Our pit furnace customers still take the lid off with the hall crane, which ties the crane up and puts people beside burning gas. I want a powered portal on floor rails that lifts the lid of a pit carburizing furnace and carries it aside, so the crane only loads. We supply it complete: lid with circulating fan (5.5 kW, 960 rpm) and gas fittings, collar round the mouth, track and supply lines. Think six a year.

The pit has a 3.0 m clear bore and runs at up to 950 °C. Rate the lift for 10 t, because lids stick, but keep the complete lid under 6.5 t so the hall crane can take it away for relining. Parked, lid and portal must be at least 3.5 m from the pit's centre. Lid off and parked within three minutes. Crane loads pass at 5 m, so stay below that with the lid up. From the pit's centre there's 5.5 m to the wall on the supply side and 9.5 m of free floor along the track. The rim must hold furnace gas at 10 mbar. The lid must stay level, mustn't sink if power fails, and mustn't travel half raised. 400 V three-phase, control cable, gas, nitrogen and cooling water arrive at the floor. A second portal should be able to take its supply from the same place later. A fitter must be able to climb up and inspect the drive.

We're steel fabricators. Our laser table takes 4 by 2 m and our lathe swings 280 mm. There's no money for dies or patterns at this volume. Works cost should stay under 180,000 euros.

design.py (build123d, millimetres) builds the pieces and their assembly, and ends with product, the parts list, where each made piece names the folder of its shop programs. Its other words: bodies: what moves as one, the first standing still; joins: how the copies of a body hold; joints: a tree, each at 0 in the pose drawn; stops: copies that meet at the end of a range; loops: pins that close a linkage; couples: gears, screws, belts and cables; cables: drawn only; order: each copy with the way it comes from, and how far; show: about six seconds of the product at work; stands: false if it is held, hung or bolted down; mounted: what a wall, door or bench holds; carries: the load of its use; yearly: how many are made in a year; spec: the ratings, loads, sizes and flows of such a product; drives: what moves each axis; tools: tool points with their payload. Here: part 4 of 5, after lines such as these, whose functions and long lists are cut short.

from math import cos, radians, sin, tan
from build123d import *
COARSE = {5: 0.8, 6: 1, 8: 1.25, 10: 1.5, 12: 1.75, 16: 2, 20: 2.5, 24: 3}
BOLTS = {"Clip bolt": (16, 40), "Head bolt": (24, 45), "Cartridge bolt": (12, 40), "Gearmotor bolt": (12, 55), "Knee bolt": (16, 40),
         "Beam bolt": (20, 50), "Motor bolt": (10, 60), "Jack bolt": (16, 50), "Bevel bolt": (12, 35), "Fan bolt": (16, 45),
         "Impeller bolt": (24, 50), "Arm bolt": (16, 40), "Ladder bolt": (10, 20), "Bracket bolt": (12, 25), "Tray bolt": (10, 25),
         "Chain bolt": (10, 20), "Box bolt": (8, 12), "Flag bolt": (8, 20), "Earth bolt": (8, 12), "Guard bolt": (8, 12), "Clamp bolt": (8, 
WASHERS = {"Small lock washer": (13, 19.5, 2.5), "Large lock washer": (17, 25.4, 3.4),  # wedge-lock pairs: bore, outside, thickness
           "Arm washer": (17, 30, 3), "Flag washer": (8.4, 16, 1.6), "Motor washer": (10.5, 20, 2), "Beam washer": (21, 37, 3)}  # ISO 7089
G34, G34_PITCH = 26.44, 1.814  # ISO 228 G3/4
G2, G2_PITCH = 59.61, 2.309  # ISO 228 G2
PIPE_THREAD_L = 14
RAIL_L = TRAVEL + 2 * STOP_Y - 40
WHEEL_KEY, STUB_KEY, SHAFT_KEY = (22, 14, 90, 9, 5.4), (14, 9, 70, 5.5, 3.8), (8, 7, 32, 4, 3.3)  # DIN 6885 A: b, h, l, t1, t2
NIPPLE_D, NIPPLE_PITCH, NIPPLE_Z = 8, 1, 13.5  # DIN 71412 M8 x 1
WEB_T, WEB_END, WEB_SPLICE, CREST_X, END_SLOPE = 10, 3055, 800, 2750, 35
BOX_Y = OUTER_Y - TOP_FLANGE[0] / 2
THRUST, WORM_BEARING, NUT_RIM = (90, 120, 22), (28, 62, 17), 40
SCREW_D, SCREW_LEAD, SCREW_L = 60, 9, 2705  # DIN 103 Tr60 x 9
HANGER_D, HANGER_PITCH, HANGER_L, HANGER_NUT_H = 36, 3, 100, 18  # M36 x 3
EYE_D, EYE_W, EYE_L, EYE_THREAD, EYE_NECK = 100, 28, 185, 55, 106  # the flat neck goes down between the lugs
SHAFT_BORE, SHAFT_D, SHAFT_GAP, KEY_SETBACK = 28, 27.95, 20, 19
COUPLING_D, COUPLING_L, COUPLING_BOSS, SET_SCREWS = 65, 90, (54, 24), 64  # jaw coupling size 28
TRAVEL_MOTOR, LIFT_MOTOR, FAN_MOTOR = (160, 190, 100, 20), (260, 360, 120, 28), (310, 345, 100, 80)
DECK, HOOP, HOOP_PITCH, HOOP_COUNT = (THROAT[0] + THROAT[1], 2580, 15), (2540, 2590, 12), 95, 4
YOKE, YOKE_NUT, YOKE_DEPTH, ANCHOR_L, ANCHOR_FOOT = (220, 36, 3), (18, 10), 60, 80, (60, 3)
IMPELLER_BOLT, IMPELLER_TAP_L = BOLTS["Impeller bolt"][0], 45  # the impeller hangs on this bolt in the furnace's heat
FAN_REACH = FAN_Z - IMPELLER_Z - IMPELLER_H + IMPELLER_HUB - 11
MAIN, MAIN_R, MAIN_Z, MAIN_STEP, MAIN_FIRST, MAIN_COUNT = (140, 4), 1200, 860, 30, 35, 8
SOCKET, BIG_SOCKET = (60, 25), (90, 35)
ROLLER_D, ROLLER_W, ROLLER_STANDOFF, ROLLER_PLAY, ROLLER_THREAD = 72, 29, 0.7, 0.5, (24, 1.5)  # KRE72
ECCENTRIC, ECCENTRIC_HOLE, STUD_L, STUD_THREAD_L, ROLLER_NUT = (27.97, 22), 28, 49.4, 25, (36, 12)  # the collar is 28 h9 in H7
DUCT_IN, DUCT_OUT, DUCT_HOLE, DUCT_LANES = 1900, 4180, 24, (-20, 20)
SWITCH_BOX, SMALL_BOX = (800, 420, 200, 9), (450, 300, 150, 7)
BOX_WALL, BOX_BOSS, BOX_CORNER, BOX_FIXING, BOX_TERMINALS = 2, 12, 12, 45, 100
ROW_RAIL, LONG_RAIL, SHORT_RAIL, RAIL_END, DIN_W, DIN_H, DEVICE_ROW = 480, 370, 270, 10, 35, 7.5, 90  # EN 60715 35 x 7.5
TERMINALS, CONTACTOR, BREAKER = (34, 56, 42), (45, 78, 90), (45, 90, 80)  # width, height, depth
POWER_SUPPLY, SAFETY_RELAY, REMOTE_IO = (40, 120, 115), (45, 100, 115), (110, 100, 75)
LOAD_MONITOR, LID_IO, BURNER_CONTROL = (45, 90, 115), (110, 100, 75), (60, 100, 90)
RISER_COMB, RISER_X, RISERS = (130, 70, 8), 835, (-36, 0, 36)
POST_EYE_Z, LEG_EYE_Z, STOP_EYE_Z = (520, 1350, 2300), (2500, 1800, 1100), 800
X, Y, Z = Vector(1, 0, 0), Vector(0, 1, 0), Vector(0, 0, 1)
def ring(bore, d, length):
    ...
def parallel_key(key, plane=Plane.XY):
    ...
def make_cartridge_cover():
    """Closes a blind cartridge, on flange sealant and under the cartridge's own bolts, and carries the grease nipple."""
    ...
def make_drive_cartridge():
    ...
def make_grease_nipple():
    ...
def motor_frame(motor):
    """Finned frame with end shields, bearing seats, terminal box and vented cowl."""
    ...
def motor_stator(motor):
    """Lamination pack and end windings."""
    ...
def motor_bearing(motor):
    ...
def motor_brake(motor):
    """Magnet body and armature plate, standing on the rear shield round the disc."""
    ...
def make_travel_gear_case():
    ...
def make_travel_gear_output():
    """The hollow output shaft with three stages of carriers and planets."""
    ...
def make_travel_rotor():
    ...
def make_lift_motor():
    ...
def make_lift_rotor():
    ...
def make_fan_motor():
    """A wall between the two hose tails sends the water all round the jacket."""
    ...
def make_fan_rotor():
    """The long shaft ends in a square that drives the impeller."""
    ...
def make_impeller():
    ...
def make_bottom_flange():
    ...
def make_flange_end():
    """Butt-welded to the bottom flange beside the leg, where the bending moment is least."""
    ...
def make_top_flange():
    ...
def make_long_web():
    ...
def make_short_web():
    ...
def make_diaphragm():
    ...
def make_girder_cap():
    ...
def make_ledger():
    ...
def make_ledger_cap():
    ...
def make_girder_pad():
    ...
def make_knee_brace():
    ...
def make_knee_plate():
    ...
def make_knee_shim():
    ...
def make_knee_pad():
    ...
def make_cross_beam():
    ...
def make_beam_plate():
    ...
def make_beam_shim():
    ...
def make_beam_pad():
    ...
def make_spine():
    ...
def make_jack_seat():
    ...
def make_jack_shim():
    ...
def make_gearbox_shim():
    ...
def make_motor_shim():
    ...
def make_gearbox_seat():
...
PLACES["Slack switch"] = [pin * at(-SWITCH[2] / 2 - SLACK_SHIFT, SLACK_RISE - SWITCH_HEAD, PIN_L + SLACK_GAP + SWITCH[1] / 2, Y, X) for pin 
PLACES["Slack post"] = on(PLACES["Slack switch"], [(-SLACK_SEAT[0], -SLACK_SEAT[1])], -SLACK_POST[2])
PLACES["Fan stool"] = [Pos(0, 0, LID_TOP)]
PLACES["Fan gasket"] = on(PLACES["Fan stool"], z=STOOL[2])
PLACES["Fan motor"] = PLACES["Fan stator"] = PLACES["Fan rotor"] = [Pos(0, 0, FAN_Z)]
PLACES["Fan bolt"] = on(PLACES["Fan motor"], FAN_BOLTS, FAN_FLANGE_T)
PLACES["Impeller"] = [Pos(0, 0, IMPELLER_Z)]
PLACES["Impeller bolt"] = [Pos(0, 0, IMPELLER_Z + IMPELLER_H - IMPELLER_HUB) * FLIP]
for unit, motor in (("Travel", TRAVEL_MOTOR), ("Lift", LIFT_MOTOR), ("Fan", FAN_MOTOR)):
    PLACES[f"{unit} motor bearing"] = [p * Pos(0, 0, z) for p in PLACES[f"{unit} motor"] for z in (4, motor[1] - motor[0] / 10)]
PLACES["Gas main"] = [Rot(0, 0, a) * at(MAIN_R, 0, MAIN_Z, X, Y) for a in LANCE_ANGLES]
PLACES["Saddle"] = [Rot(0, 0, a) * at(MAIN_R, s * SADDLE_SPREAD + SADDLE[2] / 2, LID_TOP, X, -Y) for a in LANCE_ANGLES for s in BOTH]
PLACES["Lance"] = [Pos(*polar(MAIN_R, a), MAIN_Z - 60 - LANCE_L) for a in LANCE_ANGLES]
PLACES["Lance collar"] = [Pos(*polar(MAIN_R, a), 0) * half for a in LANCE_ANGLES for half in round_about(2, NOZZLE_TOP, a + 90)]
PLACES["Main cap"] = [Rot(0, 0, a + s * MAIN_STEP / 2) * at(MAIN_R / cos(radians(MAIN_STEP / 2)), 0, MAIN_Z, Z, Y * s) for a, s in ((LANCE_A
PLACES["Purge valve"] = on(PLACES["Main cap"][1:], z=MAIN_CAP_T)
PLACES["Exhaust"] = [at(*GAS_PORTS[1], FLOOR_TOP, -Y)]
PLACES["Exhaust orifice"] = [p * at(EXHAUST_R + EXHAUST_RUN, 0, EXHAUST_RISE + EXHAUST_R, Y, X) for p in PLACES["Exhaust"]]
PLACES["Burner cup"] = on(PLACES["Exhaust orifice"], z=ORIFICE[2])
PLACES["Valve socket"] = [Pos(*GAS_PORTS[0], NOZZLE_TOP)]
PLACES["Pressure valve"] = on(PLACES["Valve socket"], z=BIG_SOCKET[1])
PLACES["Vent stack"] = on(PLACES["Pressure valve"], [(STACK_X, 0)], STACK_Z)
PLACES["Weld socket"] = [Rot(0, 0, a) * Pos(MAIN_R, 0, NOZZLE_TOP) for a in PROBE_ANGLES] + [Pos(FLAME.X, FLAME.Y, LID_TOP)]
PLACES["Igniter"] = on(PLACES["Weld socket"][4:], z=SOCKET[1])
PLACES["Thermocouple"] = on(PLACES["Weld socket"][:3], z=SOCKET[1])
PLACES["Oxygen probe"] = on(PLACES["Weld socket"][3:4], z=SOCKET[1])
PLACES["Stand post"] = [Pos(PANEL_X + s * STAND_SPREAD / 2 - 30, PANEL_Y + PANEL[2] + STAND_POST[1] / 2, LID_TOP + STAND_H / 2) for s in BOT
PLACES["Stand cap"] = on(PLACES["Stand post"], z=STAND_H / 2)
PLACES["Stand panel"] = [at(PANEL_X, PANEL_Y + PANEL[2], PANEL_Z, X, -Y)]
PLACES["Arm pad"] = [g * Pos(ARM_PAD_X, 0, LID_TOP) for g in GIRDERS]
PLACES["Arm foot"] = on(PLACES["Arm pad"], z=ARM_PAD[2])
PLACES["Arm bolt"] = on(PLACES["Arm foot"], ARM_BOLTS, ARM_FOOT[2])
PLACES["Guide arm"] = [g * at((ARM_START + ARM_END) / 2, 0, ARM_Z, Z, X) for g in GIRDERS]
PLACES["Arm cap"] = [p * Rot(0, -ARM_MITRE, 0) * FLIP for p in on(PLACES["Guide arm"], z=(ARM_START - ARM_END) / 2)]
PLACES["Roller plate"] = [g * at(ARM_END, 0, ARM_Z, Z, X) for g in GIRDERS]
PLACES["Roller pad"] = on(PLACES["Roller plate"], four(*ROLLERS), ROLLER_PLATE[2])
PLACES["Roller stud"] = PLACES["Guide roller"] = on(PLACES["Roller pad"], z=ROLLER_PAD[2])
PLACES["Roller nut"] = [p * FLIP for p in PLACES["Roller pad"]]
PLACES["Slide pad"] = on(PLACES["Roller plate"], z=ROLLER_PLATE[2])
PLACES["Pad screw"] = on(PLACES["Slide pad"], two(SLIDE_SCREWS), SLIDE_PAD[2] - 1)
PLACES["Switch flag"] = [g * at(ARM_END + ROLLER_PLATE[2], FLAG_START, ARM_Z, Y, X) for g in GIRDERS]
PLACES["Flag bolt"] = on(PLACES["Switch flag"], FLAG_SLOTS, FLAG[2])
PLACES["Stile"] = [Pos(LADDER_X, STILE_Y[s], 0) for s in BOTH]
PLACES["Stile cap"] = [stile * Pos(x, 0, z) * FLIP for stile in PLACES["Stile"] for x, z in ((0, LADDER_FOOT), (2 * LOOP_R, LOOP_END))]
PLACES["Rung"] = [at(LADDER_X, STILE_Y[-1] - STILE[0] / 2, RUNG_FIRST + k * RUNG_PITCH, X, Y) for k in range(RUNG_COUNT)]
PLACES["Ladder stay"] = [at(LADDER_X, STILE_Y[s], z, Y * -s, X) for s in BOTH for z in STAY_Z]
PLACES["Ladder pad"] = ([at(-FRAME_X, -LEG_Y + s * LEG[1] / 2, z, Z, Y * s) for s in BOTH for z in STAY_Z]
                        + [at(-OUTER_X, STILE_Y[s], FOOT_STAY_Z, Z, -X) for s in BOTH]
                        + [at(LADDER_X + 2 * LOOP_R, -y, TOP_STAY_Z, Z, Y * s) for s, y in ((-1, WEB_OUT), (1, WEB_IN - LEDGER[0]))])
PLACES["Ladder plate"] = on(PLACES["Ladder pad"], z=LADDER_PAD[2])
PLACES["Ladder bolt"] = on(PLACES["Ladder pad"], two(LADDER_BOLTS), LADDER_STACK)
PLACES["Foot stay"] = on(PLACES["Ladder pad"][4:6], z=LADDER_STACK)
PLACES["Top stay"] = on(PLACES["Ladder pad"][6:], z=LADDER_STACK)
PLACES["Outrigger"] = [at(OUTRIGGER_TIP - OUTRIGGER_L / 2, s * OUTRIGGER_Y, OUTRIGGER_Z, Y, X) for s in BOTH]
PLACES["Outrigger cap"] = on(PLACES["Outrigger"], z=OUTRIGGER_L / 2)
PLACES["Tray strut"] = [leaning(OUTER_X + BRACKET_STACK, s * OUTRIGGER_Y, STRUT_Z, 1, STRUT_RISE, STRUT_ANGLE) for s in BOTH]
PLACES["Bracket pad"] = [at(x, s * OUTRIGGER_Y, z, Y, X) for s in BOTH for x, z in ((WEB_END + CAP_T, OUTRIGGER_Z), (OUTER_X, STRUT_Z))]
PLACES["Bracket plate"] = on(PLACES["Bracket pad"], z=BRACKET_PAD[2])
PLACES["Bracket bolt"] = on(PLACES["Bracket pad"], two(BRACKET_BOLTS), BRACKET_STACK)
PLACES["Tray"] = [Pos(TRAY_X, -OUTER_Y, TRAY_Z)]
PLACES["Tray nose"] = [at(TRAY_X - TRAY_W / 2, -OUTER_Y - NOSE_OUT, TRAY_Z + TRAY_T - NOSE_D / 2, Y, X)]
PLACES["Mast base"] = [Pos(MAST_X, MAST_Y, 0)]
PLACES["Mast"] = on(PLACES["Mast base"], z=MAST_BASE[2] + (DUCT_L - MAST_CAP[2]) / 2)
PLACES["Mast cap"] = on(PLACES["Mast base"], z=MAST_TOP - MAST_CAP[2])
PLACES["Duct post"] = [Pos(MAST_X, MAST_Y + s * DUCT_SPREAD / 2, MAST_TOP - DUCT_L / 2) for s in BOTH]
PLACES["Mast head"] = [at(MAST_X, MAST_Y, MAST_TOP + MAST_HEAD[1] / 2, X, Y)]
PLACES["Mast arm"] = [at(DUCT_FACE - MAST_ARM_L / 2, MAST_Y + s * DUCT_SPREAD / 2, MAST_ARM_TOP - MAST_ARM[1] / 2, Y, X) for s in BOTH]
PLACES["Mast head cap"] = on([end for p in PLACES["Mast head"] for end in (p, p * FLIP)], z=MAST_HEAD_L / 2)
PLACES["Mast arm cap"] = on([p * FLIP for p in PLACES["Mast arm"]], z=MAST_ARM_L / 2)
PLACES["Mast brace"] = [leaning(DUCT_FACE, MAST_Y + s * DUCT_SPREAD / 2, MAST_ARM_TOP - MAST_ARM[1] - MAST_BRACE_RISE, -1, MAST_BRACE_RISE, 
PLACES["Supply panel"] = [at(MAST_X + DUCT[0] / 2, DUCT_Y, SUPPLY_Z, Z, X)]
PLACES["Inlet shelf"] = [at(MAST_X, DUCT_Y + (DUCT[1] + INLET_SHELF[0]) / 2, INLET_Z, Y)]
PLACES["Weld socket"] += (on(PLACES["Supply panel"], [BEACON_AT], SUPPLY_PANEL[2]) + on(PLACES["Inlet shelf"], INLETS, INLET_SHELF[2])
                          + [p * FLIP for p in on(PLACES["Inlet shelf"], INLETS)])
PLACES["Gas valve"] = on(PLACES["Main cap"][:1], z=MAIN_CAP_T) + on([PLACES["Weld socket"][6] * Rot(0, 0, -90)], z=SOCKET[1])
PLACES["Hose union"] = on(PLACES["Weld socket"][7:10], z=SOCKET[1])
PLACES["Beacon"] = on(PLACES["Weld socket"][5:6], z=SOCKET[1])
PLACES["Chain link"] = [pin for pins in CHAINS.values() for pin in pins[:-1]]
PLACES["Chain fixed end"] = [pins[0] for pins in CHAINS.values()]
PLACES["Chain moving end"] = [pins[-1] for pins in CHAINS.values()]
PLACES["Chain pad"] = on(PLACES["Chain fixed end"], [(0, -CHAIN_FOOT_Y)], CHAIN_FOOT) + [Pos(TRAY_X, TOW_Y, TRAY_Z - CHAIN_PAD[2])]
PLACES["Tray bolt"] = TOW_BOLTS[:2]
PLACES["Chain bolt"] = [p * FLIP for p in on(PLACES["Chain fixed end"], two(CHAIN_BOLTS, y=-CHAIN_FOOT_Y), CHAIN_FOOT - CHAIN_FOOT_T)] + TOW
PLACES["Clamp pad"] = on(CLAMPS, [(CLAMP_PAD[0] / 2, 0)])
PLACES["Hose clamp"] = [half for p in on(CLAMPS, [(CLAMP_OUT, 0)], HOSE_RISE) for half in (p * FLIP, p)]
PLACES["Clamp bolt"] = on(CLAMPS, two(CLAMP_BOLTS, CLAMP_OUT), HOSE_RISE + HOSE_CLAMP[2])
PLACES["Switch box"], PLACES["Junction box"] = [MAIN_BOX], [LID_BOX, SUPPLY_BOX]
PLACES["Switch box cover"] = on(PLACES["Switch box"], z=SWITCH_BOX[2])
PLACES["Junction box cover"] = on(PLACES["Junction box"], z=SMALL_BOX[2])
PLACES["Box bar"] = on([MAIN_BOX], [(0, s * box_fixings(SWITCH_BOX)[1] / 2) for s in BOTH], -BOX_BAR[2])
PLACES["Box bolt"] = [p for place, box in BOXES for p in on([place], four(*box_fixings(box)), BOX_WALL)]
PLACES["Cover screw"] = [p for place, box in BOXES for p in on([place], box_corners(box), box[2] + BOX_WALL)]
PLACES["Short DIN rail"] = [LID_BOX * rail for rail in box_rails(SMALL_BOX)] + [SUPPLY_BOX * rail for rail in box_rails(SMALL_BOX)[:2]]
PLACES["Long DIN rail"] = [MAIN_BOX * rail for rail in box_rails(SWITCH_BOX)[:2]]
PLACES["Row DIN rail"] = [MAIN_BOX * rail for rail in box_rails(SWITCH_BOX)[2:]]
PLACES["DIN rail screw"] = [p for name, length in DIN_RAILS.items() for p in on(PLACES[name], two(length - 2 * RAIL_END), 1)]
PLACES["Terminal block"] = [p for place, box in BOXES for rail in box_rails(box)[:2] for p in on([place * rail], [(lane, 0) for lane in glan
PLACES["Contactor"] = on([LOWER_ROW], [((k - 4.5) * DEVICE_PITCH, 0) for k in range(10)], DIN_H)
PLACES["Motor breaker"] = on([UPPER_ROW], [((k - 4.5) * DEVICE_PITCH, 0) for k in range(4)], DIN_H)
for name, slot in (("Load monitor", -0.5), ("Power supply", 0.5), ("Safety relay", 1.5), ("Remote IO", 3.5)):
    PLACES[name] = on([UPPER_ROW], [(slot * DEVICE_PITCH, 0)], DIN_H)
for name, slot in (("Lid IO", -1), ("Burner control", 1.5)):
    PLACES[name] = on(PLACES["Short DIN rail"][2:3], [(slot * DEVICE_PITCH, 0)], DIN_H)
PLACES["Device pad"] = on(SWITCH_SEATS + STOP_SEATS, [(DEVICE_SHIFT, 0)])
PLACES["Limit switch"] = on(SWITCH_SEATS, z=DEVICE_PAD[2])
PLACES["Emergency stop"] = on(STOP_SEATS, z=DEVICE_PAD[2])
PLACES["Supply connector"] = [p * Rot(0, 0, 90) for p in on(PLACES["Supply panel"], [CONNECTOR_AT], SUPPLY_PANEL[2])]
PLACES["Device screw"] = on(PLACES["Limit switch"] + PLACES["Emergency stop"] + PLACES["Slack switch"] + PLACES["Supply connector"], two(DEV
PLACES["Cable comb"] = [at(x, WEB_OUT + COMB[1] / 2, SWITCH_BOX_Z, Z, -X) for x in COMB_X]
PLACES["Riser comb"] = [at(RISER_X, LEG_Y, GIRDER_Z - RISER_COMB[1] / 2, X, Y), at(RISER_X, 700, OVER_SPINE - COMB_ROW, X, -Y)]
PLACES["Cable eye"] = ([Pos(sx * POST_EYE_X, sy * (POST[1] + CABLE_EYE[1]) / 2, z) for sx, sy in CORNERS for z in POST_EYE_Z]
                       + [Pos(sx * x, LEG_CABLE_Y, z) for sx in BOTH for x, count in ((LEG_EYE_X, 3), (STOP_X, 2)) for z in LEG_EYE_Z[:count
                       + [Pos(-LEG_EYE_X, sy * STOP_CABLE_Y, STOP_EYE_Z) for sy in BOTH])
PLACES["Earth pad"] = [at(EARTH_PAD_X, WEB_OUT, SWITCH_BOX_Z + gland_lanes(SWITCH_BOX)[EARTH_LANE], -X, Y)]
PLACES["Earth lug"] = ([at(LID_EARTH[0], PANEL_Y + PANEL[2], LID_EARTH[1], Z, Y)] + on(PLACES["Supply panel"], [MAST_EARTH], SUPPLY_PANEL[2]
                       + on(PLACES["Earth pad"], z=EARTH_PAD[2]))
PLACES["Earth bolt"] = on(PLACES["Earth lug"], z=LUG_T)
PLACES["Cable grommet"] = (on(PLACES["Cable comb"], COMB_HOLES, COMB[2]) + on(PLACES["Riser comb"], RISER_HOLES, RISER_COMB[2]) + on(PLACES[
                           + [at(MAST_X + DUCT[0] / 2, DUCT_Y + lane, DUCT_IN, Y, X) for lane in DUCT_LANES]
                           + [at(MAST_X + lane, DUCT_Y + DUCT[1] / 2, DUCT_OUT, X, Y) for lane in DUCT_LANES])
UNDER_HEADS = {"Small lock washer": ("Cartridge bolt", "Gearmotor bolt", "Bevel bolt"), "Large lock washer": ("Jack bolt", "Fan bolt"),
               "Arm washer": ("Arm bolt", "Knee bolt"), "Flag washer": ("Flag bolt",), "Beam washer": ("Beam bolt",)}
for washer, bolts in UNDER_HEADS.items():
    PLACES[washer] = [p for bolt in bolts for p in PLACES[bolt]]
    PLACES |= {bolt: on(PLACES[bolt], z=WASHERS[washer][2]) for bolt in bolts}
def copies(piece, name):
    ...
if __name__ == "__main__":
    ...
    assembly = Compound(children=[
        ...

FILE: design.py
        *copies(make_drive_cartridge(), "Drive cartridge"),  # Drive cartridge
        *copies(make_cartridge_cover(), "Cartridge cover"),  # Cartridge cover
        *copies(hex_bolt(*BOLTS["Cartridge bolt"]), "Cartridge bolt"),  # Cartridge bolt
        *copies(make_grease_nipple(), "Grease nipple"),  # Grease nipple
        *copies(make_travel_gear_case(), "Travel gear case"),  # Travel gear case
        *copies(make_travel_gear_output(), "Travel gear output"),  # Travel gear output
        *copies(hex_bolt(*BOLTS["Gearmotor bolt"]), "Gearmotor bolt"),  # Gearmotor bolt
        *copies(motor_frame(TRAVEL_MOTOR), "Travel motor"),  # Travel motor
        *copies(motor_stator(TRAVEL_MOTOR), "Travel stator"),  # Travel stator
        *copies(make_travel_rotor(), "Travel rotor"),  # Travel rotor
        *copies(motor_brake(TRAVEL_MOTOR), "Travel brake"),  # Travel brake
        *copies(make_bottom_flange(), "Bottom flange"),  # Bottom flange
        *copies(make_flange_end(), "Flange end"),  # Flange end
        *copies(make_top_flange(), "Top flange"),  # Top flange
        *copies(make_long_web(), "Long web"),  # Long web
        *copies(make_short_web(), "Short web"),  # Short web
        *copies(make_diaphragm(), "Diaphragm"),  # Diaphragm
        *copies(make_girder_cap(), "Girder cap"),  # Girder cap
        *copies(make_ledger(), "Ledger"),  # Ledger
        *copies(make_ledger_cap(), "Ledger cap"),  # Ledger cap
        *copies(make_girder_pad(), "Girder pad"),  # Girder pad
        *copies(make_knee_brace(), "Knee brace"),  # Knee brace
        *copies(make_knee_pad(), "Knee pad"),  # Knee pad
        *copies(make_knee_shim(), "Knee shim"),  # Knee shim
        *copies(make_knee_plate(), "Knee plate"),  # Knee plate
        *copies(hex_bolt(*BOLTS["Knee bolt"]), "Knee bolt"),  # Knee bolt
        *copies(make_cross_beam(), "Cross beam"),  # Cross beam
        *copies(make_beam_pad(), "Beam pad"),  # Beam pad
        *copies(make_beam_shim(), "Beam shim"),  # Beam shim
        *copies(make_beam_plate(), "Beam plate"),  # Beam plate
        *copies(hex_bolt(*BOLTS["Beam bolt"]), "Beam bolt"),  # Beam bolt
        *copies(make_spine(), "Spine"),  # Spine
        *copies(make_jack_seat(), "Jack seat"),  # Jack seat
        *copies(make_gearbox_seat(), "Gearbox seat"),  # Gearbox seat
        *copies(make_motor_seat(), "Motor seat"),  # Motor seat
        *copies(hex_bolt(*BOLTS["Motor bolt"]), "Motor bolt"),  # Motor bolt
        *copies(make_motor_shim(), "Motor shim"),  # Motor shim
        *copies(ring(*WASHERS["Motor washer"]), "Motor washer"),  # Motor washer
        *copies(make_motor_nut(), "Motor nut"),  # Motor nut
        *copies(make_lift_motor(), "Lift motor"),  # Lift motor
        *copies(motor_stator(LIFT_MOTOR), "Lift stator"),  # Lift stator
        *copies(make_lift_rotor(), "Lift rotor"),  # Lift rotor
        *copies(motor_brake(LIFT_MOTOR), "Lift brake"),  # Lift brake
        *copies(make_jack_housing(), "Jack housing"),  # Jack housing
        *copies(make_jack_nut(), "Jack nut"),  # Jack nut
        *copies(make_jack_shim(), "Jack shim"),  # Jack shim
        *copies(hex_bolt(*BOLTS["Jack bolt"]), "Jack bolt"),  # Jack bolt
        *copies(ring(*THRUST), "Jack thrust bearing"),  # Jack thrust bearing
        *copies(make_jack_worm(), "Jack worm"),  # Jack worm
        *copies(ring(*WORM_BEARING), "Jack worm bearing"),  # Jack worm bearing
        *copies(make_bevel_case(), "Bevel case"),  # Bevel case
        *copies(make_gearbox_shim(), "Gearbox shim"),  # Gearbox shim
        *copies(hex_bolt(*BOLTS["Bevel bolt"]), "Bevel bolt"),  # Bevel bolt
        *copies(make_bevel_input(), "Bevel input"),  # Bevel input
        *copies(make_bevel_output(), "Bevel output"),  # Bevel output
        *copies(ring(*WORM_BEARING), "Bevel bearing"),  # Bevel bearing
        *copies(make_bevel_case(), "Left bevel case"),  # Left bevel case
        *copies(make_bevel_input(), "Left bevel input"),  # Left bevel input
        *copies(make_bevel_output(), "Left bevel output"),  # Left bevel output
        *copies(ring(*WORM_BEARING), "Left bevel bearing"),  # Left bevel bearing
        *copies(make_short_line_shaft(), "Short line shaft"),  # Short line shaft
        *copies(make_long_line_shaft(), "Long line shaft"),  # Long line shaft
        *copies(parallel_key(SHAFT_KEY), "Shaft key"),  # Shaft key
        *copies(make_coupling(), "Coupling"),  # Coupling
        *copies(make_coupling_spider(), "Coupling spider"),  # Coupling spider
        *copies(make_set_screw(), "Set screw"),  # Set screw
        *copies(make_left_guard(), "Left guard"),  # Left guard
        *copies(make_right_guard(), "Right guard"),  # Right guard
        *copies(make_cross_guard(), "Cross guard"),  # Cross guard
        *copies(make_guard_post(), "Guard post"),  # Guard post
        *copies(hex_bolt(*BOLTS["Guard bolt"]), "Guard bolt"),  # Guard bolt
        *copies(make_rod_end(), "Rod end"),  # Rod end
        *copies(make_hanger_nut(), "Hanger nut"),  # Hanger nut
        *copies(make_jack_screw(), "Jack screw"),  # Jack screw
        *copies(make_hanger_pin(), "Hanger pin"),  # Hanger pin
        *copies(make_circlip(), "Circlip"),  # Circlip
        *copies(make_lid_plate(), "Lid plate"),  # Lid plate
        *copies(make_lid_floor(), "Lid floor"),  # Lid floor
        *copies(make_lid_rim(), "Lid rim"),  # Lid rim
        *copies(make_lid_hub(), "Lid hub"),  # Lid hub
        *copies(make_lid_rib(), "Lid rib"),  # Lid rib
        *copies(make_plug_shell(), "Plug shell"),  # Plug shell
        *copies(make_lid_skirt(), "Lid skirt"),  # Lid skirt
        *copies(make_lining(), "Lining"),  # Lining
        *copies(make_lining_anchor(), "Lining anchor"),  # Lining anchor
        *copies(make_module_yoke(), "Module yoke"),  # Module yoke
        *copies(make_nozzle(), "Nozzle"),  # Nozzle
        *copies(make_shaft_sleeve(), "Shaft sleeve"),  # Shaft sleeve
        *copies(make_lifting_lug(), "Lifting lug"),  # Lifting lug
        *copies(make_slack_post(), "Slack post"),  # Slack post
        *copies(make_limit_switch(), "Slack switch"),  # Slack switch
        *copies(make_fan_stool(), "Fan stool"),  # Fan stool
        *copies(make_fan_gasket(), "Fan gasket"),  # Fan gasket
        *copies(make_fan_motor(), "Fan motor"),  # Fan motor
        *copies(motor_stator(FAN_MOTOR), "Fan stator"),  # Fan stator
        *copies(make_fan_rotor(), "Fan rotor"),  # Fan rotor
        *copies(hex_bolt(*BOLTS["Fan bolt"]), "Fan bolt"),  # Fan bolt
        *copies(make_impeller(), "Impeller"),  # Impeller
        *copies(hex_bolt(*BOLTS["Impeller bolt"]), "Impeller bolt"),  # Impeller bolt
        *copies(motor_bearing(TRAVEL_MOTOR), "Travel motor bearing"),  # Travel motor bearing
        *copies(motor_bearing(LIFT_MOTOR), "Lift motor bearing"),  # Lift motor bearing
        *copies(motor_bearing(FAN_MOTOR), "Fan motor bearing"),  # Fan motor bearing
        *copies(make_gas_main(), "Gas main"),  # Gas main
        *copies(make_saddle(), "Saddle"),  # Saddle
        *copies(make_lance(), "Lance"),  # Lance
        *copies(make_lance_collar(), "Lance collar"),  # Lance collar
        *copies(make_main_cap(), "Main cap"),  # Main cap
        *copies(make_gas_valve(), "Purge valve"),  # Purge valve
        *copies(make_exhaust(), "Exhaust"),  # Exhaust
        *copies(make_exhaust_orifice(), "Exhaust orifice"),  # Exhaust orifice
        *copies(make_burner_cup(), "Burner cup"),  # Burner cup
        *copies(make_valve_socket(), "Valve socket"),  # Valve socket
        *copies(make_pressure_valve(), "Pressure valve"),  # Pressure valve
        *copies(make_vent_stack(), "Vent stack"),  # Vent stack
        *copies(ring(G34, *SOCKET), "Weld socket"),  # Weld socket
        *copies(make_igniter(), "Igniter"),  # Igniter
        *copies(make_probe(), "Thermocouple"),  # Thermocouple
        *copies(make_probe(), "Oxygen probe"),  # Oxygen probe
        *copies(make_stand_post(), "Stand post"),  # Stand post
        *copies(make_stand_cap(), "Stand cap"),  # Stand cap
        *copies(make_stand_panel(), "Stand panel"),  # Stand panel
        *copies(make_arm_pad(), "Arm pad"),  # Arm pad
        *copies(make_arm_foot(), "Arm foot"),  # Arm foot
        *copies(hex_bolt(*BOLTS["Arm bolt"]), "Arm bolt"),  # Arm bolt
        *copies(make_guide_arm(), "Guide arm"),  # Guide arm
        *copies(make_arm_cap(), "Arm cap"),  # Arm cap
        *copies(make_roller_plate(), "Roller plate"),  # Roller plate
        *copies(make_roller_pad(), "Roller pad"),  # Roller pad
        *copies(make_roller_stud(), "Roller stud"),  # Roller stud
        *copies(make_guide_roller(), "Guide roller"),  # Guide roller
        *copies(make_roller_nut(), "Roller nut"),  # Roller nut
        *copies(make_slide_pad(), "Slide pad"),  # Slide pad
        *copies(make_pad_screw(), "Pad screw"),  # Pad screw
        *copies(make_switch_flag(), "Switch flag"),  # Switch flag
        *copies(hex_bolt(*BOLTS["Flag bolt"]), "Flag bolt"),  # Flag bolt
        *copies(make_stile(), "Stile"),  # Stile
        *copies(make_stile_cap(), "Stile cap"),  # Stile cap
        *copies(make_rung(), "Rung"),  # Rung
        *copies(make_ladder_stay(), "Ladder stay"),  # Ladder stay
        *copies(make_ladder_pad(), "Ladder pad"),  # Ladder pad
        *copies(make_ladder_plate(), "Ladder plate"),  # Ladder plate
        *copies(hex_bolt(*BOLTS["Ladder bolt"]), "Ladder bolt"),  # Ladder bolt
        *copies(make_foot_stay(), "Foot stay"),  # Foot stay
        *copies(make_top_stay(), "Top stay"),  # Top stay
        *copies(make_outrigger(), "Outrigger"),  # Outrigger
        *copies(make_outrigger_cap(), "Outrigger cap"),  # Outrigger cap
        *copies(make_tray_strut(), "Tray strut"),  # Tray strut
        *copies(make_bracket_pad(), "Bracket pad"),  # Bracket pad
        *copies(make_bracket_plate(), "Bracket plate"),  # Bracket plate
        *copies(hex_bolt(*BOLTS["Bracket bolt"]), "Bracket bolt"),  # Bracket bolt
        *copies(make_tray(), "Tray"),  # Tray
        *copies(make_tray_nose(), "Tray nose"),  # Tray nose
        *copies(make_mast_base(), "Mast base"),  # Mast base
        *copies(make_mast(), "Mast"),  # Mast
        *copies(make_mast_cap(), "Mast cap"),  # Mast cap
        *copies(make_duct_post(), "Duct post"),  # Duct post
        *copies(make_mast_head(), "Mast head"),  # Mast head
        *copies(make_mast_arm(), "Mast arm"),  # Mast arm
        *copies(make_mast_head_cap(), "Mast head cap"),  # Mast head cap
        *copies(make_mast_arm_cap(), "Mast arm cap"),  # Mast arm cap
        *copies(make_mast_brace(), "Mast brace"),  # Mast brace
        *copies(make_supply_panel(), "Supply panel"),  # Supply panel
        *copies(make_inlet_shelf(), "Inlet shelf"),  # Inlet shelf
        *copies(make_hose_union(), "Hose union"),  # Hose union
        *copies(make_clamp_pad(), "Clamp pad"),  # Clamp pad
        *copies(make_hose_clamp(), "Hose clamp"),  # Hose clamp
        *copies(hex_bolt(*BOLTS["Clamp bolt"]), "Clamp bolt"),  # Clamp bolt
        *copies(make_gas_valve(), "Gas valve"),  # Gas valve
        *copies(make_beacon(), "Beacon"),  # Beacon
        *copies(make_chain_link(), "Chain link"),  # Chain link
        *copies(make_chain_fixed_end(), "Chain fixed end"),  # Chain fixed end
        *copies(make_chain_moving_end(), "Chain moving end"),  # Chain moving end
        *copies(make_chain_pad(), "Chain pad"),  # Chain pad
        *copies(hex_bolt(*BOLTS["Tray bolt"]), "Tray bolt"),  # Tray bolt
        *copies(hex_bolt(*BOLTS["Chain bolt"]), "Chain bolt"),  # Chain bolt
        *copies(enclosure(SWITCH_BOX), "Switch box"),  # Switch box
        *copies(enclosure(SMALL_BOX), "Junction box"),  # Junction box
        *copies(cover(SWITCH_BOX), "Switch box cover"),  # Switch box cover
        *copies(cover(SMALL_BOX), "Junction box cover"),  # Junction box cover
        *copies(make_box_bar(), "Box bar"),  # Box bar
        *copies(hex_bolt(*BOLTS["Box bolt"]), "Box bolt"),  # Box bolt
        *copies(cap_screw(12), "Cover screw"),  # Cover screw
        *copies(cap_screw(8), "DIN rail screw"),  # DIN rail screw
        *copies(din_rail(SHORT_RAIL), "Short DIN rail"),  # Short DIN rail
        *copies(din_rail(LONG_RAIL), "Long DIN rail"),  # Long DIN rail
        *copies(din_rail(ROW_RAIL), "Row DIN rail"),  # Row DIN rail
        *copies(rail_device(TERMINALS, 5), "Terminal block"),  # Terminal block
        *copies(rail_device(CONTACTOR, 4), "Contactor"),  # Contactor
        *copies(rail_device(BREAKER, 3), "Motor breaker"),  # Motor breaker
        *copies(rail_device(POWER_SUPPLY, 3), "Power supply"),  # Power supply
        *copies(rail_device(SAFETY_RELAY, 6), "Safety relay"),  # Safety relay
        *copies(rail_device(REMOTE_IO, 16), "Remote IO"),  # Remote IO
        *copies(rail_device(LOAD_MONITOR, 6), "Load monitor"),  # Load monitor
        *copies(rail_device(LID_IO, 16), "Lid IO"),  # Lid IO
        *copies(rail_device(BURNER_CONTROL, 6), "Burner control"),  # Burner control
        *copies(make_device_pad(), "Device pad"),  # Device pad
        *copies(make_limit_switch(), "Limit switch"),  # Limit switch
        *copies(make_emergency_stop(), "Emergency stop"),  # Emergency stop
        *copies(make_supply_connector(), "Supply connector"),  # Supply connector
        *copies(cap_screw(16), "Device screw"),  # Device screw
        *copies(make_cable_comb(), "Cable comb"),  # Cable comb
        *copies(make_riser_comb(), "Riser comb"),  # Riser comb
        *copies(make_cable_eye(), "Cable eye"),  # Cable eye
        *copies(make_earth_pad(), "Earth pad"),  # Earth pad
        *copies(make_earth_lug(), "Earth lug"),  # Earth lug
        *copies(hex_bolt(*BOLTS["Earth bolt"]), "Earth bolt"),  # Earth bolt
        *copies(make_cable_grommet(), "Cable grommet"),  # Cable grommet
        *copies(ring(*WASHERS["Small lock washer"]), "Small lock washer"),  # Small lock washer
        *copies(ring(*WASHERS["Large lock washer"]), "Large lock washer"),  # Large lock washer
        *copies(ring(*WASHERS["Arm washer"]), "Arm washer"),  # Arm washer
        *copies(ring(*WASHERS["Flag washer"]), "Flag washer"),  # Flag washer
        *copies(ring(*WASHERS["Beam washer"]), "Beam washer"),  # Beam washer
    ])


# ======================================================================== Pieces
BLUE, YELLOW, PALE_YELLOW, SILVER = "#4479b6 paint", "#d3d64e paint", "#dfe38e paint", "#c6c6be paint"
SLATE, DRIVE_BLUE, DRIVE_GREEN, BOX_GREY = "#6d7c98 paint", "#41688c paint", "#7f9f8f paint", "#b9bfa6 paint"
S355, S235, STAINLESS, ALLOY, C45 = "structural steel S355", "mild steel S235", "stainless steel 304", "alloy steel 42CrMo4", "steel C45"
FURNACE_STEEL = "stainless steel 310"
MADE = [
    (S355, BLUE, ["Sill", "Leg", "Side tie", "Diagonal", "Half diagonal", "Guide post", "Leg gusset", "Head plate", "Wheel cheek", "Housing roof",
                  "Buffer plate", "Bottom flange", "Flange end", "Top flange", "Long web", "Short web", "Diaphragm", "Girder cap", "Ledger", "Girder pad",
                  "Knee brace", "Knee pad", "Knee plate", "Cross beam", "Beam pad", "Beam plate", "Spine", "Jack seat", "Gearbox seat", "Motor seat",
                  "Arm foot", "Guide arm", "Roller plate", "Switch flag", "Ladder pad", "Outrigger", "Tray strut", "Bracket pad", "Bracket plate",
                  "Chain pad", "Box bar", "Device pad", "Cable comb", "Riser comb", "Cable eye", "Earth pad", "Roller pad",
                  "Post cap", "Ledger cap", "Arm cap", "Outrigger cap", "Guard post", "Clamp pad"]),
    (S235, BLUE, ["Tray", "Tray nose", "Left guard", "Right guard", "Cross guard"]),
    (C45, BLUE, ["Blind cartridge", "Drive cartridge", "Cartridge cover"]),
    (S235, SILVER, ["Collar shell", "Collar hoop", "Collar deck", "Trough wall", "Lid plate", "Lid floor", "Lid rim", "Lid hub", "Lid rib",
                    "Fan stool", "Stand post", "Stand cap", "Stand panel", "Arm pad", "Shaft sleeve", "Slack post"]),
    (S355, SILVER, ["Lifting lug"]),
    (S235, "dark grey paint", ["Sole plate", "Lid skirt", "Saddle", "Stop base", "Stop face", "Stop rib", "Floor cam", "Nozzle", "Lance collar", "Oil pipe"]),
    (STAINLESS, "stainless steel", ["Throat", "Plug shell"]),
    (FURNACE_STEEL, "stainless steel", ["Lance"]),  # its tip stands in the furnace
    (STAINLESS, "stainless steel", ["Exhaust", "Exhaust orifice", "Burner cup"]),
    (STAINLESS, "stainless steel", ["Cartridge shim", "Jack shim", "Gearbox shim", "Motor shim"]),
    (S235, BLUE, ["Knee shim", "Beam shim"]),
    (S235, YELLOW, ["Gas main", "Main cap"]),
    (S355, PALE_YELLOW, ["Stile", "Rung", "Ladder stay", "Foot stay", "Top stay", "Ladder plate"]),
    (S355, "#c9cc72 paint", ["Mast base", "Mast", "Mast cap", "Mast head", "Mast arm", "Mast head cap", "Mast arm cap"]),
    (S355, SLATE, ["Duct post", "Mast brace", "Supply panel", "Inlet shelf"]),
    (ALLOY, "blackened steel", ["Wheel", "Idler axle", "Drive axle", "Hanger pin"]),
    (C45, "blackened steel", ["Axle spacer", "Short line shaft", "Long line shaft"]),
    ("phosphor bronze", "bronze", ["Slide pad"]),
]


def bought(name, material, finish, grams, *threads):
    return {"bought": name, "material": material, "finish": finish, "grams": grams, **({"threads": list(threads)} if threads else {})}


def male(d, pitch, z0, z1):
    return {"male": True, "d": d, "pitch": pitch, "from": [0, 0, z0], "to": [0, 0, z1]}


def female(d, pitch, start, end):
    return {"male": False, "d": d, "pitch": pitch, "from": list(start), "to": list(end)}


def box_threads(box):
    return ([female(5, COARSE[5], (*p, box[2]), (*p, box[2] - 16)) for p in box_corners(box)]
            + [female(5, COARSE[5], (*p, BOX_BOSS), (*p, BOX_BOSS - 9)) for p in rail_screws(box)])


GEARMOTOR = "planetary gearbox 140:1, hollow shaft 50, with two-speed brake motor 0.75/0.18 kW, 1400/350 rpm, 400 V, thermal contacts, brake fed separately"
HOIST_MOTOR = "brake motor, frame 132M, two shaft ends 28, 7.5 kW, 1450 rpm, 400 V, brake 80 N m"
FAN = "gas-tight furnace fan motor with cooling jacket, frame 160, long heat-resistant shaft 80, 5.5 kW, 960 rpm, 400 V"
JACK = "screw jack 100 kN: worm gearbox 22:1 with rising lead screw Tr60x9"
BEVEL = "spiral bevel gearbox 1:1, through shaft 28, 110 N m, crown wheel on the {} as seen from the input"
JAW_COUPLING = "flexible jaw coupling size 28, 98 Shore A, 160 N m, both hubs bored 28 with keyway"
MODULES = "ceramic fibre blocks about 300 x 300, 220 kg/m3, cut to size, each with an alloy 310 yoke"
RELIEF_VALVE = "diaphragm relief valve G2 with vent stack, opens at 6 mbar"
WHEEL_BEARING = "spherical roller bearing 22216, 80 x 140 x 33"
TRACK_ROLLER = "stud track roller KRE72, needle bearing, eccentric collar 28"
DRAG_CHAIN = "steel drag chain, pitch 250, 300 x 90, self-supporting over 6 m, with opening cross bars, dividers, end brackets and cable clamps"
G34_STUD = male(G34, G34_PITCH, 0, -PIPE_THREAD_L)
PIECES = {name: {"folder": name.lower().replace(" ", "_"), "material": material, "finish": finish} for material, finish, names in MADE for name in names}
PIECES |= {name: {"bought": f"ISO4017 M{d}x{length}"} for name, (d, length) in BOLTS.items()}
PIECES |= {
    "Impeller bolt": bought("hexagon bolt M24 x 50, heat-resistant alloy 330, wired after tightening", "stainless steel", "stainless steel", 280,
                            male(IMPELLER_BOLT, COARSE[IMPELLER_BOLT], 0, -BOLTS["Impeller bolt"][1])),
    "Motor nut": {"bought": "ISO7040 M10"},
    "Motor washer": {"bought": "ISO7089 M10"},
    "Arm washer": {"bought": "ISO7089 M16"},
    "Flag washer": {"bought": "ISO7089 M8"},
    "Beam washer": {"bought": "ISO7089 M20"},
    "Small lock washer": bought("wedge-lock washer pair M12", "zinc steel", "zinc steel", 3),
    "Large lock washer": bought("wedge-lock washer pair M16", "zinc steel", "zinc steel", 7),
    "Roller nut": bought("thin all-metal lock nut M24x1.5", "steel", "zinc steel", 62, female(*ROLLER_THREAD, (0, 0, 0), (0, 0, ROLLER_NUT[1]))),
    "Earth lug": bought("earth ring terminal M8, 10 mm2", "copper", "bright steel", 6),
    "Fan gasket": bought("flange gasket for FF350, fibre-filled FKM, 2.5 thick when free", "rubber", "black rubber", 230),
    "Igniter": bought("spark igniter with flame rod, G3/4 foot, 24 V 10 W", "stainless steel", "stainless steel", 600, G34_STUD),
    "Set screw": {"bought": "ISO4026 M6x10"},
    "Pad screw": {"bought": "ISO10642 M8x25"},
    "Cover screw": {"bought": "ISO4762 M5x12"},
    "DIN rail screw": {"bought": "ISO4762 M5x8"},
    "Device screw": {"bought": "ISO4762 M5x16"},
    "Rail": bought("crane rail DIN 536 A65", "steel", "steel", 43.1 * RAIL_L),
    "Rail clip": bought("forged rail clip for A65, M16", "steel", "dark grey paint", 580),
    "Buffer": bought("rubber crane buffer 100 x 80 with M16 stud", "rubber", "black rubber", 850, male(16, COARSE[16], 0, -18)),
    "Wheel key": bought("parallel key DIN6885 A 22 x 14 x 90, steel C45", C45, "bright steel", 206),
    "Gearbox key": bought("parallel key DIN6885 A 14 x 9 x 70, steel C45", C45, "bright steel", 66),
    "Shaft key": bought("parallel key DIN6885 A 8 x 7 x 32, steel C45", C45, "bright steel", 13),
    "Wheel bearing inner": bought(WHEEL_BEARING, "bearing steel 100Cr6", "bright steel", 1300),
    "Wheel bearing outer": bought(WHEEL_BEARING, "bearing steel 100Cr6", "bright steel", 800),
    "Wheel seal": bought("rotary shaft seal 100 x 140 x 12, type AS, nbr", "rubber", "black rubber", 130),
    "Grease nipple": bought("cone-head lubricating nipple M8x1", "zinc steel", "zinc steel", 4, male(NIPPLE_D, NIPPLE_PITCH, 0, -5.5)),
    "Travel gear case": bought(GEARMOTOR, "cast iron", DRIVE_BLUE, 20000),
    "Travel gear output": bought(GEARMOTOR, "steel", "bright steel", 10000),
    "Travel motor": bought(GEARMOTOR, "aluminium", DRIVE_BLUE, 4000),
    "Travel stator": bought(GEARMOTOR, "steel", "copper", 6500),
    "Travel rotor": bought(GEARMOTOR, "steel", "bright steel", 4000),
    "Travel brake": bought(GEARMOTOR, "steel", "blackened steel", 2500),
    "Travel motor bearing": bought(GEARMOTOR, "bearing steel 100Cr6", "bright steel", 70),
    "Lift motor": bought(HOIST_MOTOR, "aluminium", DRIVE_GREEN, 17000),
    "Lift stator": bought(HOIST_MOTOR, "steel", "copper", 26000),
    "Lift rotor": bought(HOIST_MOTOR, "steel", "bright steel", 18000),
    "Lift brake": bought(HOIST_MOTOR, "steel", "blackened steel", 9000),
    "Lift motor bearing": bought(HOIST_MOTOR, "bearing steel 100Cr6", "bright steel", 250),
    "Fan motor": bought(FAN, "cast iron", "#4f7590 paint", 55000),
    "Fan stator": bought(FAN, "steel", "copper", 38000),
    "Fan rotor": bought(FAN, "steel", "bright steel", 58500, female(IMPELLER_BOLT, COARSE[IMPELLER_BOLT], (0, 0, -FAN_REACH), (0, 0, IMPELLER_TAP_L - FAN_REACH))),
    "Fan motor bearing": bought(FAN, "bearing steel 100Cr6", "bright steel", 2300),
    "Impeller": bought("furnace fan impeller 900, cast heat-resistant alloy 1.4852", "stainless steel", "stainless steel", 67000),
    "Jack housing": bought(JACK, "ductile iron", DRIVE_BLUE, 32000),
    "Jack nut": bought(JACK, "bronze", "bronze", 6000, female(SCREW_D, SCREW_LEAD, (0, 0, 30), (0, 0, 150))),
    "Jack worm": bought(JACK, "case-hardening steel 16MnCr5", "bright steel", 2200),
    "Jack screw": bought(JACK, C45, "blackened steel", 52000, male(HANGER_D, HANGER_PITCH, 0, HANGER_L), male(SCREW_D, SCREW_LEAD, HANGER_L, SCREW_L - 25)),
    "Jack thrust bearing": bought(JACK, "bearing steel 100Cr6", "bright steel", 650),
    "Jack worm bearing": bought(JACK, "bearing steel 100Cr6", "bright steel", 240),
    "Coupling": bought(JAW_COUPLING, "steel", "blackened steel", 620, female(6, COARSE[6], (COUPLING_BOSS[0] / 2, 0, SET_SCREWS / 2), (SHAFT_BORE / 2 + SHAFT_KEY[4], 0, SET_SCREWS / 2))),
    "Coupling spider": bought(JAW_COUPLING, "TPU", "#c0281e plastic", 30),
    "Rod end": bought("long-necked hanger eye with spherical plain bearing GE40, female M36x3", "steel", "zinc steel", 2400,
                      female(HANGER_D, HANGER_PITCH, (0, 0, EYE_L), (0, 0, EYE_L - EYE_THREAD - 10))),
    "Hanger nut": bought("thin hexagon nut ISO 8675 M36x3", "steel", "zinc steel", 230, female(HANGER_D, HANGER_PITCH, (0, 0, 0), (0, 0, HANGER_NUT_H))),
    "Circlip": bought("shaft circlip DIN 471 40 x 1.75, groove 37.5 x 1.85", "spring steel", "blackened spring steel", 6) | {"flexible": True},
    "Seal rope": bought("ceramic fibre felt packing 170 x 60, 128 kg/m3", "felt", "white felt", 13000),
    "Seal oil": bought("seal oil, flash point over 280 C, 180 litres", "oil", "#4a3b1c paint", 160000),
    "Mouth lining": bought("insulating firebrick, grade 23, arch bricks 190 deep, 500 kg/m3", "ceramic", "#e6e0d0 paint", 259000),
    "Lining": bought(MODULES, "ceramic", "#e6e0d0 paint", 500000),
    "Module yoke": bought(MODULES, "stainless steel", "stainless steel", 200, female(10, COARSE[10], (0, 0, -YOKE_DEPTH), (0, 0, -YOKE_DEPTH - YOKE[2] - YOKE_NUT[1]))),
    "Lining anchor": bought("weld-on lining stud M10 x 80 on a foot 60 x 3, stainless", STAINLESS, "stainless steel", 110, male(10, COARSE[10], -10, -ANCHOR_L)),
    "Gas valve": bought("gas shut-off solenoid valve G3/4 with hose tail, 24 V 10 W", "brass", "brass", 1600, G34_STUD),
    "Purge valve": bought("nitrogen solenoid valve G3/4 with hose tail, open without current, 24 V 10 W", "brass", "brass", 1600, G34_STUD),
    "Hose union": bought("swivel union G3/4", "brass", "brass", 190, G34_STUD),
    "Hose clamp": bought("half of a split clamp block for four lines of 20", "aluminium", "aluminium", 165),
    "Valve socket": bought("weld socket G2", S235, SILVER, 1060, female(G2, G2_PITCH, (0, 0, 10), (0, 0, BIG_SOCKET[1]))),
    "Weld socket": bought("weld socket G3/4", S235, SILVER, 450, female(G34, G34_PITCH, (0, 0, 0), (0, 0, SOCKET[1]))),
    "Pressure valve": bought(RELIEF_VALVE, "cast iron", "#a8574e paint", 22000, male(G2, G2_PITCH, 0, -20)),
    "Vent stack": bought(RELIEF_VALVE, "stainless steel", "stainless steel", 2000),
    "Thermocouple": bought("type K thermocouple with connection head, G3/4", "stainless steel", "stainless steel", 1500, G34_STUD),
    "Oxygen probe": bought("zirconia oxygen sensor with connection head, G3/4", "stainless steel", "stainless steel", 1800, G34_STUD),
    "Beacon": bought("flashing beacon with horn on a G3/4 foot, 24 V 15 W", "PC", "#c9b93a plastic", 550, G34_STUD),
    "Roller stud": bought(TRACK_ROLLER, "steel", "blackened steel", 430, male(*ROLLER_THREAD, STUD_THREAD_L - STUD_L, -STUD_L)),
    "Guide roller": bought(TRACK_ROLLER, "bearing steel 100Cr6", "bright steel", 680),
    "Limit switch": bought("inductive limit switch 40 x 40 x 118, range 20 mm, 24 V", "PBT-GF30", "#d97a1e plastic", 240),
    "Slack switch": bought("inductive safety sensor 40 x 40 x 118, for wiring in series, 24 V", "PBT-GF30", "grey plastic", 240),
    "Emergency stop": bought("emergency stop station with lugs, 40 mm head with key release, 2 NC", "PC", "#c0281e plastic", 220),
    "Supply connector": bought("heavy-duty mains inlet connector, 400 V 40 A, 5 power and 12 signal poles, keyed", "aluminium", "grey paint", 420),
    "Cable grommet": bought("push-in cable grommet for a hole of 24", "rubber", "black rubber", 3),
    "Stile cap": bought("push-in end cap for tube 35 x 3, EPDM", "rubber", "black rubber", 15),
    "Chain link": bought(DRAG_CHAIN, "zinc steel", "zinc steel", 4600),
    "Chain fixed end": bought(DRAG_CHAIN, "zinc steel", "zinc steel", 2900),
    "Chain moving end": bought(DRAG_CHAIN, "zinc steel", "zinc steel", 2900),
    "Switch box": bought("sheet steel enclosure 800 x 420 x 200 with M25 glands, inserts for 7 to 17, and bonded cover", "steel", BOX_GREY, 16000, *box_threads(SWITCH_BOX)),
    "Junction box": bought("sheet steel enclosure 450 x 300 x 150 with M25 glands, inserts for 7 to 17, and bonded cover", "steel", BOX_GREY, 7500, *box_threads(SMALL_BOX)),
    "Switch box cover": bought("enclosure cover 800 x 420", "steel", BOX_GREY, 5200),
    "Junction box cover": bought("enclosure cover 450 x 300", "steel", BOX_GREY, 2100),
    "Short DIN rail": bought("DIN rail 35 x 7.5, 270 long", "zinc steel", "zinc steel", 95),
    "Long DIN rail": bought("DIN rail 35 x 7.5, 370 long", "zinc steel", "zinc steel", 130),
    "Row DIN rail": bought("DIN rail 35 x 7.5, 480 long", "zinc steel", "zinc steel", 170),
    "Terminal block": bought("DIN rail terminal group, two decks of five ways with earth, 6 mm2, 41 A 800 V", "PA6", "grey plastic", 70),
    "Contactor": bought("contactor 32 A 400 V AC-3, coil 24 V, with auxiliary contacts", "PA6", "dark grey plastic", 520),
    "Motor breaker": bought("electronic motor protection breaker with remote reset, 400 V, to 20 A", "PA6", "light grey plastic", 320),
    "Power supply": bought("DIN rail power supply 400 V to 24 V 5 A, fused, restarts by itself", "PC", "light grey plastic", 600),
    "Safety relay": bought("two-channel safety relay 24 V, four contacts, remote reset", "PA6", "yellow plastic", 300),
    "Remote IO": bought("remote controller module, 16 inputs, 16 outputs, 24 V", "PC", "dark grey plastic", 400),
    "Load monitor": bought("motor load monitor relay, trips on true power, 400 V, to 20 A", "PA6", "light grey plastic", 300),
    "Lid IO": bought("remote controller module, 4 type K inputs with cold junction, 2 high-impedance mV inputs, 4 inputs, 4 outputs, 24 V", "PC", "dark grey plastic", 400),
    "Burner control": bought("burner control relay with ignition output, flame rod input and valve output, 24 V", "PC", "light grey plastic", 450),
}
for unit, hand in zip(BEVELS, ("right", "left")):
    PIECES |= {f"{unit} case": bought(BEVEL.format(hand), "cast iron", DRIVE_BLUE, 16000),
               f"{unit} input": bought(BEVEL.format(hand), "case-hardening steel 16MnCr5", "bright steel", 1700),
               f"{unit} output": bought(BEVEL.format(hand), "case-hardening steel 16MnCr5", "bright steel", 2700),
               f"{unit} bearing": bought(BEVEL.format(hand), "bearing steel 100Cr6", "bright steel", 240)}

def every(*names):
    return [f"{name}-{k + 1}" for name in names for k in range(len(PLACES[name]))]


def pick(name, *indices):
    return [f"{name}-{k + 1}" for k in indices]


def place_of(copy):
    name, _, number = copy.rpartition("-")
    return PLACES[name][int(number) - 1]


def share(k, count, *names):
    """The k-th of so many equal shares of each piece's copies."""
    return [copy for name in names for copy in every(name)[k * len(PLACES[name]) // count:(k + 1) * len(PLACES[name]) // count]]


# ======================================================================== Joins
def joined(many, few, how="weld"):
    """Each of many with its own one of few, in their order."""
    many, few = (every(v) if isinstance(v, str) else v for v in (many, few))
    return [[copy, few[k * len(few) // len(many)], how] for k, copy in enumerate(many)]


def seams(names, closed=True):
    return joined(names[:-1], names[1:]) + joined(names[-1:] * closed, names[:1])


def on_halves(names, half):
    """Each copy with the half of the lid plate or floor that it stands on."""
    return [([name], pick(half, place_of(name).position.Y < 0)) for name in names]


def on_webs(names):
    """Each copy with the length of web that it stands on; a diaphragm's is the inner one."""
    pairs = []
    for name in names:
        spot = place_of(name).position
        k = 2 * (spot.Y > 0) + (abs(spot.Y) > BOX_Y + 1)
        pairs.append(([name], pick("Long web" if spot.dot(WEBS[k].x_axis.direction) > -WEB_SPLICE else "Short web", k)))
    return pairs


def screws_of(names, kinds=("Limit switch", "Emergency stop", "Slack switch", "Supply connector"), screw="Device screw"):
    return [copy for copy, holder, _ in joined(screw, every(*kinds)) if holder in names]


POST_EYES, LEG_EYES, STOP_EYES = every("Cable eye")[:4 * len(POST_EYE_Z)], every("Cable eye")[4 * len(POST_EYE_Z):-2], every("Cable eye")[-2:]
LID_SOCKETS, MAST_SOCKETS = every("Weld socket")[:5], every("Weld socket")[5:]
MAST_CLAMPS, GIRDER_CLAMPS, LID_CLAMPS = range(3), range(3, 7), range(7, 8)
WASHER_OF = {bolt: washer for name, bolts in UNDER_HEADS.items() for bolt, washer in zip(every(*bolts), every(name))}
# Welds are MAG fillets or bevelled butts; pipes are TIG welded, and stainless meets mild steel with 309L filler. Lid and collar are welded gas-tight.
# Each pair of cheeks or lugs is welded on a mandrel. Beads and bevels aren't drawn
WELDED = [
    ("Stop face", "Stop base"), ("Stop rib", "Stop base"), ("Stop rib", "Stop face"),
    ("Collar deck", "Collar shell"), ("Throat", "Collar deck"), ("Trough wall", "Collar deck"),
    ("Oil pipe", pick("Trough wall", 3)), (pick("Collar hoop", 5, 23), "Oil pipe"),
    *[(share(k, HOOP_COUNT, "Collar hoop"), "Collar shell") for k in range(HOOP_COUNT)],
    ("Leg", "Sill"), ("Leg", "Side tie"), ("Diagonal", "Sill"), ("Diagonal", "Side tie"), ("Half diagonal", "Diagonal"),
    (pick("Half diagonal", 0, 2), "Sill"), (pick("Half diagonal", 1, 3), "Side tie"), ("Guide post", "Sill"), ("Guide post", "Side tie"),
    ("Leg gusset", "Leg"), ("Leg gusset", "Sill"), ("Leg gusset", "Housing roof"), ("Head plate", "Leg"),
    ("Wheel cheek", "Sill"), ("Wheel cheek", "Housing roof"), ("Wheel cheek", "Buffer plate"),
    ("Diaphragm", "Bottom flange"), ("Long web", "Bottom flange"), ("Short web", "Bottom flange"), ("Long web", "Short web"),
    ("Long web", "Top flange"), ("Short web", "Top flange"), ("Flange end", "Bottom flange"), ("Girder cap", "Flange end"), ("Flange end", "Ledger"), ("Ledger", "Bottom flange"),
    *on_webs(every("Diaphragm", "Beam pad", "Box bar", "Cable comb", "Earth pad") + pick("Ladder pad", 6)),
    ("Girder cap", pick("Long web", 0, 1, 3, 2)), ("Girder cap", pick("Short web", 1, 0, 2, 3)),
    ("Ledger", pick("Long web", 0, 2)), ("Ledger", pick("Short web", 0, 2)), ("Girder pad", "Flange end"),
    ("Flange end", pick("Long web", 0, 1, 3, 2)), ("Flange end", pick("Short web", 1, 0, 2, 3)),
    (every("Knee pad")[0::2], "Leg"), (pick("Knee pad", 1, 5, 3, 7), "Bottom flange"), ("Knee plate", "Knee brace"),
    ("Cross beam", pick("Beam plate", 0, 2)), ("Cross beam", pick("Beam plate", 1, 3)), (pick("Cross beam", 0, 2), "Spine"),
    ("Cross beam", pick("Jack seat", 0, 2)), ("Cross beam", pick("Jack seat", 1, 3)), ("Cross beam", "Gearbox seat"), ("Motor seat", "Spine"),
    ("Guard post", every("Spine") + pick("Cross beam", 0, 2)),
    (pick("Lid plate", 0), pick("Lid plate", 1)), ("Lid plate", "Lid hub"), ("Lid rib", "Lid plate"), ("Lid rib", "Lid hub"), ("Lid rim", "Lid plate"),
    ("Plug shell", "Lid plate"), ("Plug shell", "Lid floor"), (pick("Lid floor", 0), pick("Lid floor", 1)), ("Lid skirt", "Lid plate"),
    (pick("Lifting lug", 2, 3, 6, 7, 0, 1, 4, 5), "Lid plate"), ("Lid plate", "Fan stool"), ("Saddle", "Gas main"), ("Lance", "Gas main"),
    *on_halves(every("Saddle", "Slack post", "Stand post") + LID_SOCKETS[4:], "Lid plate"),
    *on_halves(every("Nozzle", "Exhaust", "Lining anchor"), "Lid floor"), ("Lid rib", "Lid floor"), (every("Lid plate", "Lid floor"), "Shaft sleeve"),
    ("Lance collar", "Lance"), ("Lance collar", every("Nozzle")[:MAIN_COUNT]), (LID_SOCKETS[:4] + every("Valve socket"), every("Nozzle")[MAIN_COUNT:]),
    ("Main cap", pick("Gas main", 0, MAIN_COUNT - 1)), ("Arm pad", pick("Lid plate", 0)), ("Arm pad", pick("Lid plate", 1)),
    ("Stand post", "Stand panel"), ("Burner cup", "Exhaust orifice"),
    ("Guide arm", "Arm foot"), ("Guide arm", "Roller plate"), ("Roller pad", "Roller plate"), ("Exhaust orifice", "Exhaust"),
    ("Post cap", "Guide post"), ("Ledger cap", "Ledger"), ("Stand cap", "Stand post"), ("Arm cap", "Guide arm"), ("Outrigger cap", "Outrigger"), ("Mast arm cap", "Mast arm"),
    (POST_EYES, "Guide post"), (LEG_EYES, pick("Leg", 1, 3)), (STOP_EYES, pick("Leg", 0, 1)), ("Riser comb", pick("Bottom flange", 1) + pick("Cross beam", 2)),
    ("Rung", pick("Stile", 0)), ("Rung", pick("Stile", 1)), ("Ladder stay", "Stile"), ("Foot stay", "Stile"), ("Top stay", "Stile"),
    (every("Ladder stay", "Foot stay", "Top stay"), "Ladder plate"),
    (pick("Ladder pad", *range(6), 7), pick("Leg", 0) * 4 + pick("Sill", 0) * 2 + pick("Ledger", 0)),
    ("Outrigger", "Tray"), ("Tray strut", "Outrigger"), ("Outrigger", pick("Bracket plate", 0, 2)), ("Tray strut", pick("Bracket plate", 1, 3)),
    (pick("Bracket pad", 0, 2), pick("Girder cap", 1, 3)), (pick("Bracket pad", 1, 3), pick("Leg", 2, 3)),
    ("Chain pad", pick("Mast arm", 0) + every("Spine", "Tray")), ("Tray nose", "Tray"),
    ("Clamp pad", pick("Duct post", 0) * len(MAST_CLAMPS) + pick("Bottom flange", 1) * len(GIRDER_CLAMPS) + pick("Stand post", 1)),
    (every("Mast", "Duct post"), "Mast base"), ("Mast cap", "Mast"), (every("Mast cap", "Duct post", "Mast head cap"), "Mast head"), (MAST_SOCKETS[:1], "Supply panel"),
    ("Mast arm", "Duct post"), ("Mast brace", "Duct post"), ("Mast brace", "Mast arm"), ("Supply panel", pick("Duct post", 0)),
    (MAST_SOCKETS[1:] + every("Mast") + pick("Duct post", 0), "Inlet shelf"),
    (pick("Device pad", 0, 1, 4, 5), "Sill"), (pick("Device pad", 2, 3, 6, 7), "Guide post"), (pick("Device pad", 8, 9, 10), pick("Leg", 1, 3, 0)),
]
AXLE_NAMES = [f"{kind} axle-{side}" for side in (1, 2) for kind in ("Idler", "Drive")]
CARTRIDGES = [copy for side in range(2) for copy in share(side, 2, "Blind cartridge", "Drive cartridge")]
SHAFT_NAMES = every("Short line shaft", "Long line shaft")
COMB_GROMMETS, DUCT_GROMMETS = every("Cable grommet")[:-2 * len(DUCT_LANES)], every("Cable grommet")[-2 * len(DUCT_LANES):]
GROMMET_SEATS = [name for kind, holes in (("Cable comb", len(COMB_HOLES)), ("Riser comb", len(RISERS)), ("Cable eye", 1)) for name in every(kind) for _ in range(holes)]
PRESSED = [("Wheel", AXLE_NAMES), ("Wheel key", AXLE_NAMES), ("Gearbox key", "Drive axle"), ("Wheel bearing inner", AXLE_NAMES),
           ("Wheel bearing outer", CARTRIDGES), ("Wheel seal", CARTRIDGES), ("Shaft key", SHAFT_NAMES),
           ("Stile cap", "Stile"), (COMB_GROMMETS, GROMMET_SEATS), (DUCT_GROMMETS, pick("Duct post", 0))]
SMALL_BLOCKS = 4 * SMALL_BOX[3]
SWITCHGEAR = every("Motor breaker", "Load monitor", "Power supply", "Safety relay", "Remote IO")
LID_RAILS, MAST_RAILS = every("Short DIN rail")[:3], every("Short DIN rail")[3:]
SNAPPED = (joined(every("Terminal block")[:SMALL_BLOCKS], LID_RAILS[:2] + MAST_RAILS, "snap") + joined(every("Terminal block")[SMALL_BLOCKS:], "Long DIN rail", "snap")
           + joined("Contactor", pick("Row DIN rail", 0), "snap") + joined(SWITCHGEAR, pick("Row DIN rail", 1), "snap")
           + joined(every("Lid IO", "Burner control"), LID_RAILS[2:], "snap"))
LAID = joined("Throat", "Mouth lining", "glue") + joined("Seal rope", "Mouth lining", "rests") + [["Seal oil-1", deck, "rests"] for deck in every("Collar deck")]
JOINS = ([j for pair in WELDED for j in joined(*pair)] + [j for pair in PRESSED for j in joined(*pair, "press")] + SNAPPED
         + [j for name in ("Collar shell", "Collar deck", "Throat", "Trough wall", "Plug shell", "Lid skirt") for j in seams(every(name))]
         + seams(every("Gas main"), closed=False) + joined("Rail clip", "Rail", "clamp") + LAID)

# ======================================================================== Order of assembly
ORDER = []


def put(names, way=Z, travel=400):
    return {"put": names, "from": [round(v, 4) for v in Vector(way).normalized()], "travel": travel}


def each(names, way=Z, travel=400):
    return [put([name], way, travel) for name in names]


def along(names, travel=100, sign=1, axis="z_axis"):
    """Copies that don't touch each other, each coming in along its own axis; a bolt's washer goes first."""
    ways = {}
    for name in names:
        ways.setdefault(tuple(round(sign * v, 4) + 0 for v in getattr(place_of(name), axis).direction), []).append(name)
    return [put(batch, way, travel) for way, same in ways.items() for batch in ([WASHER_OF[n] for n in same if n in WASHER_OF], same) if batch]


def sidelong(names, out, way, axis="z_axis", sign=1):
    """Copies that are brought up beside their place, and then pushed in along their axis."""
    return {"put": names, "path": [[round(sign * out * v, 2) for v in getattr(place_of(names[0]), axis).direction], list(way)]}


def group(name, *steps):
    ORDER.append({"group": name, "steps": list(steps)})
    return ["@" + name]


def bearing_unit(k, outward):
    """Built on the press, with the cartridge's flange on the anvil: the bearing goes in by its outer ring, then the seal, flush with the mouth."""
    return group(f"bearing unit {k + 1}", put([CARTRIDGES[k]]), put(share(k, 8, "Wheel bearing outer", "Wheel bearing inner"), -outward, 100),
                 put(pick("Wheel seal", k), -outward, 100))
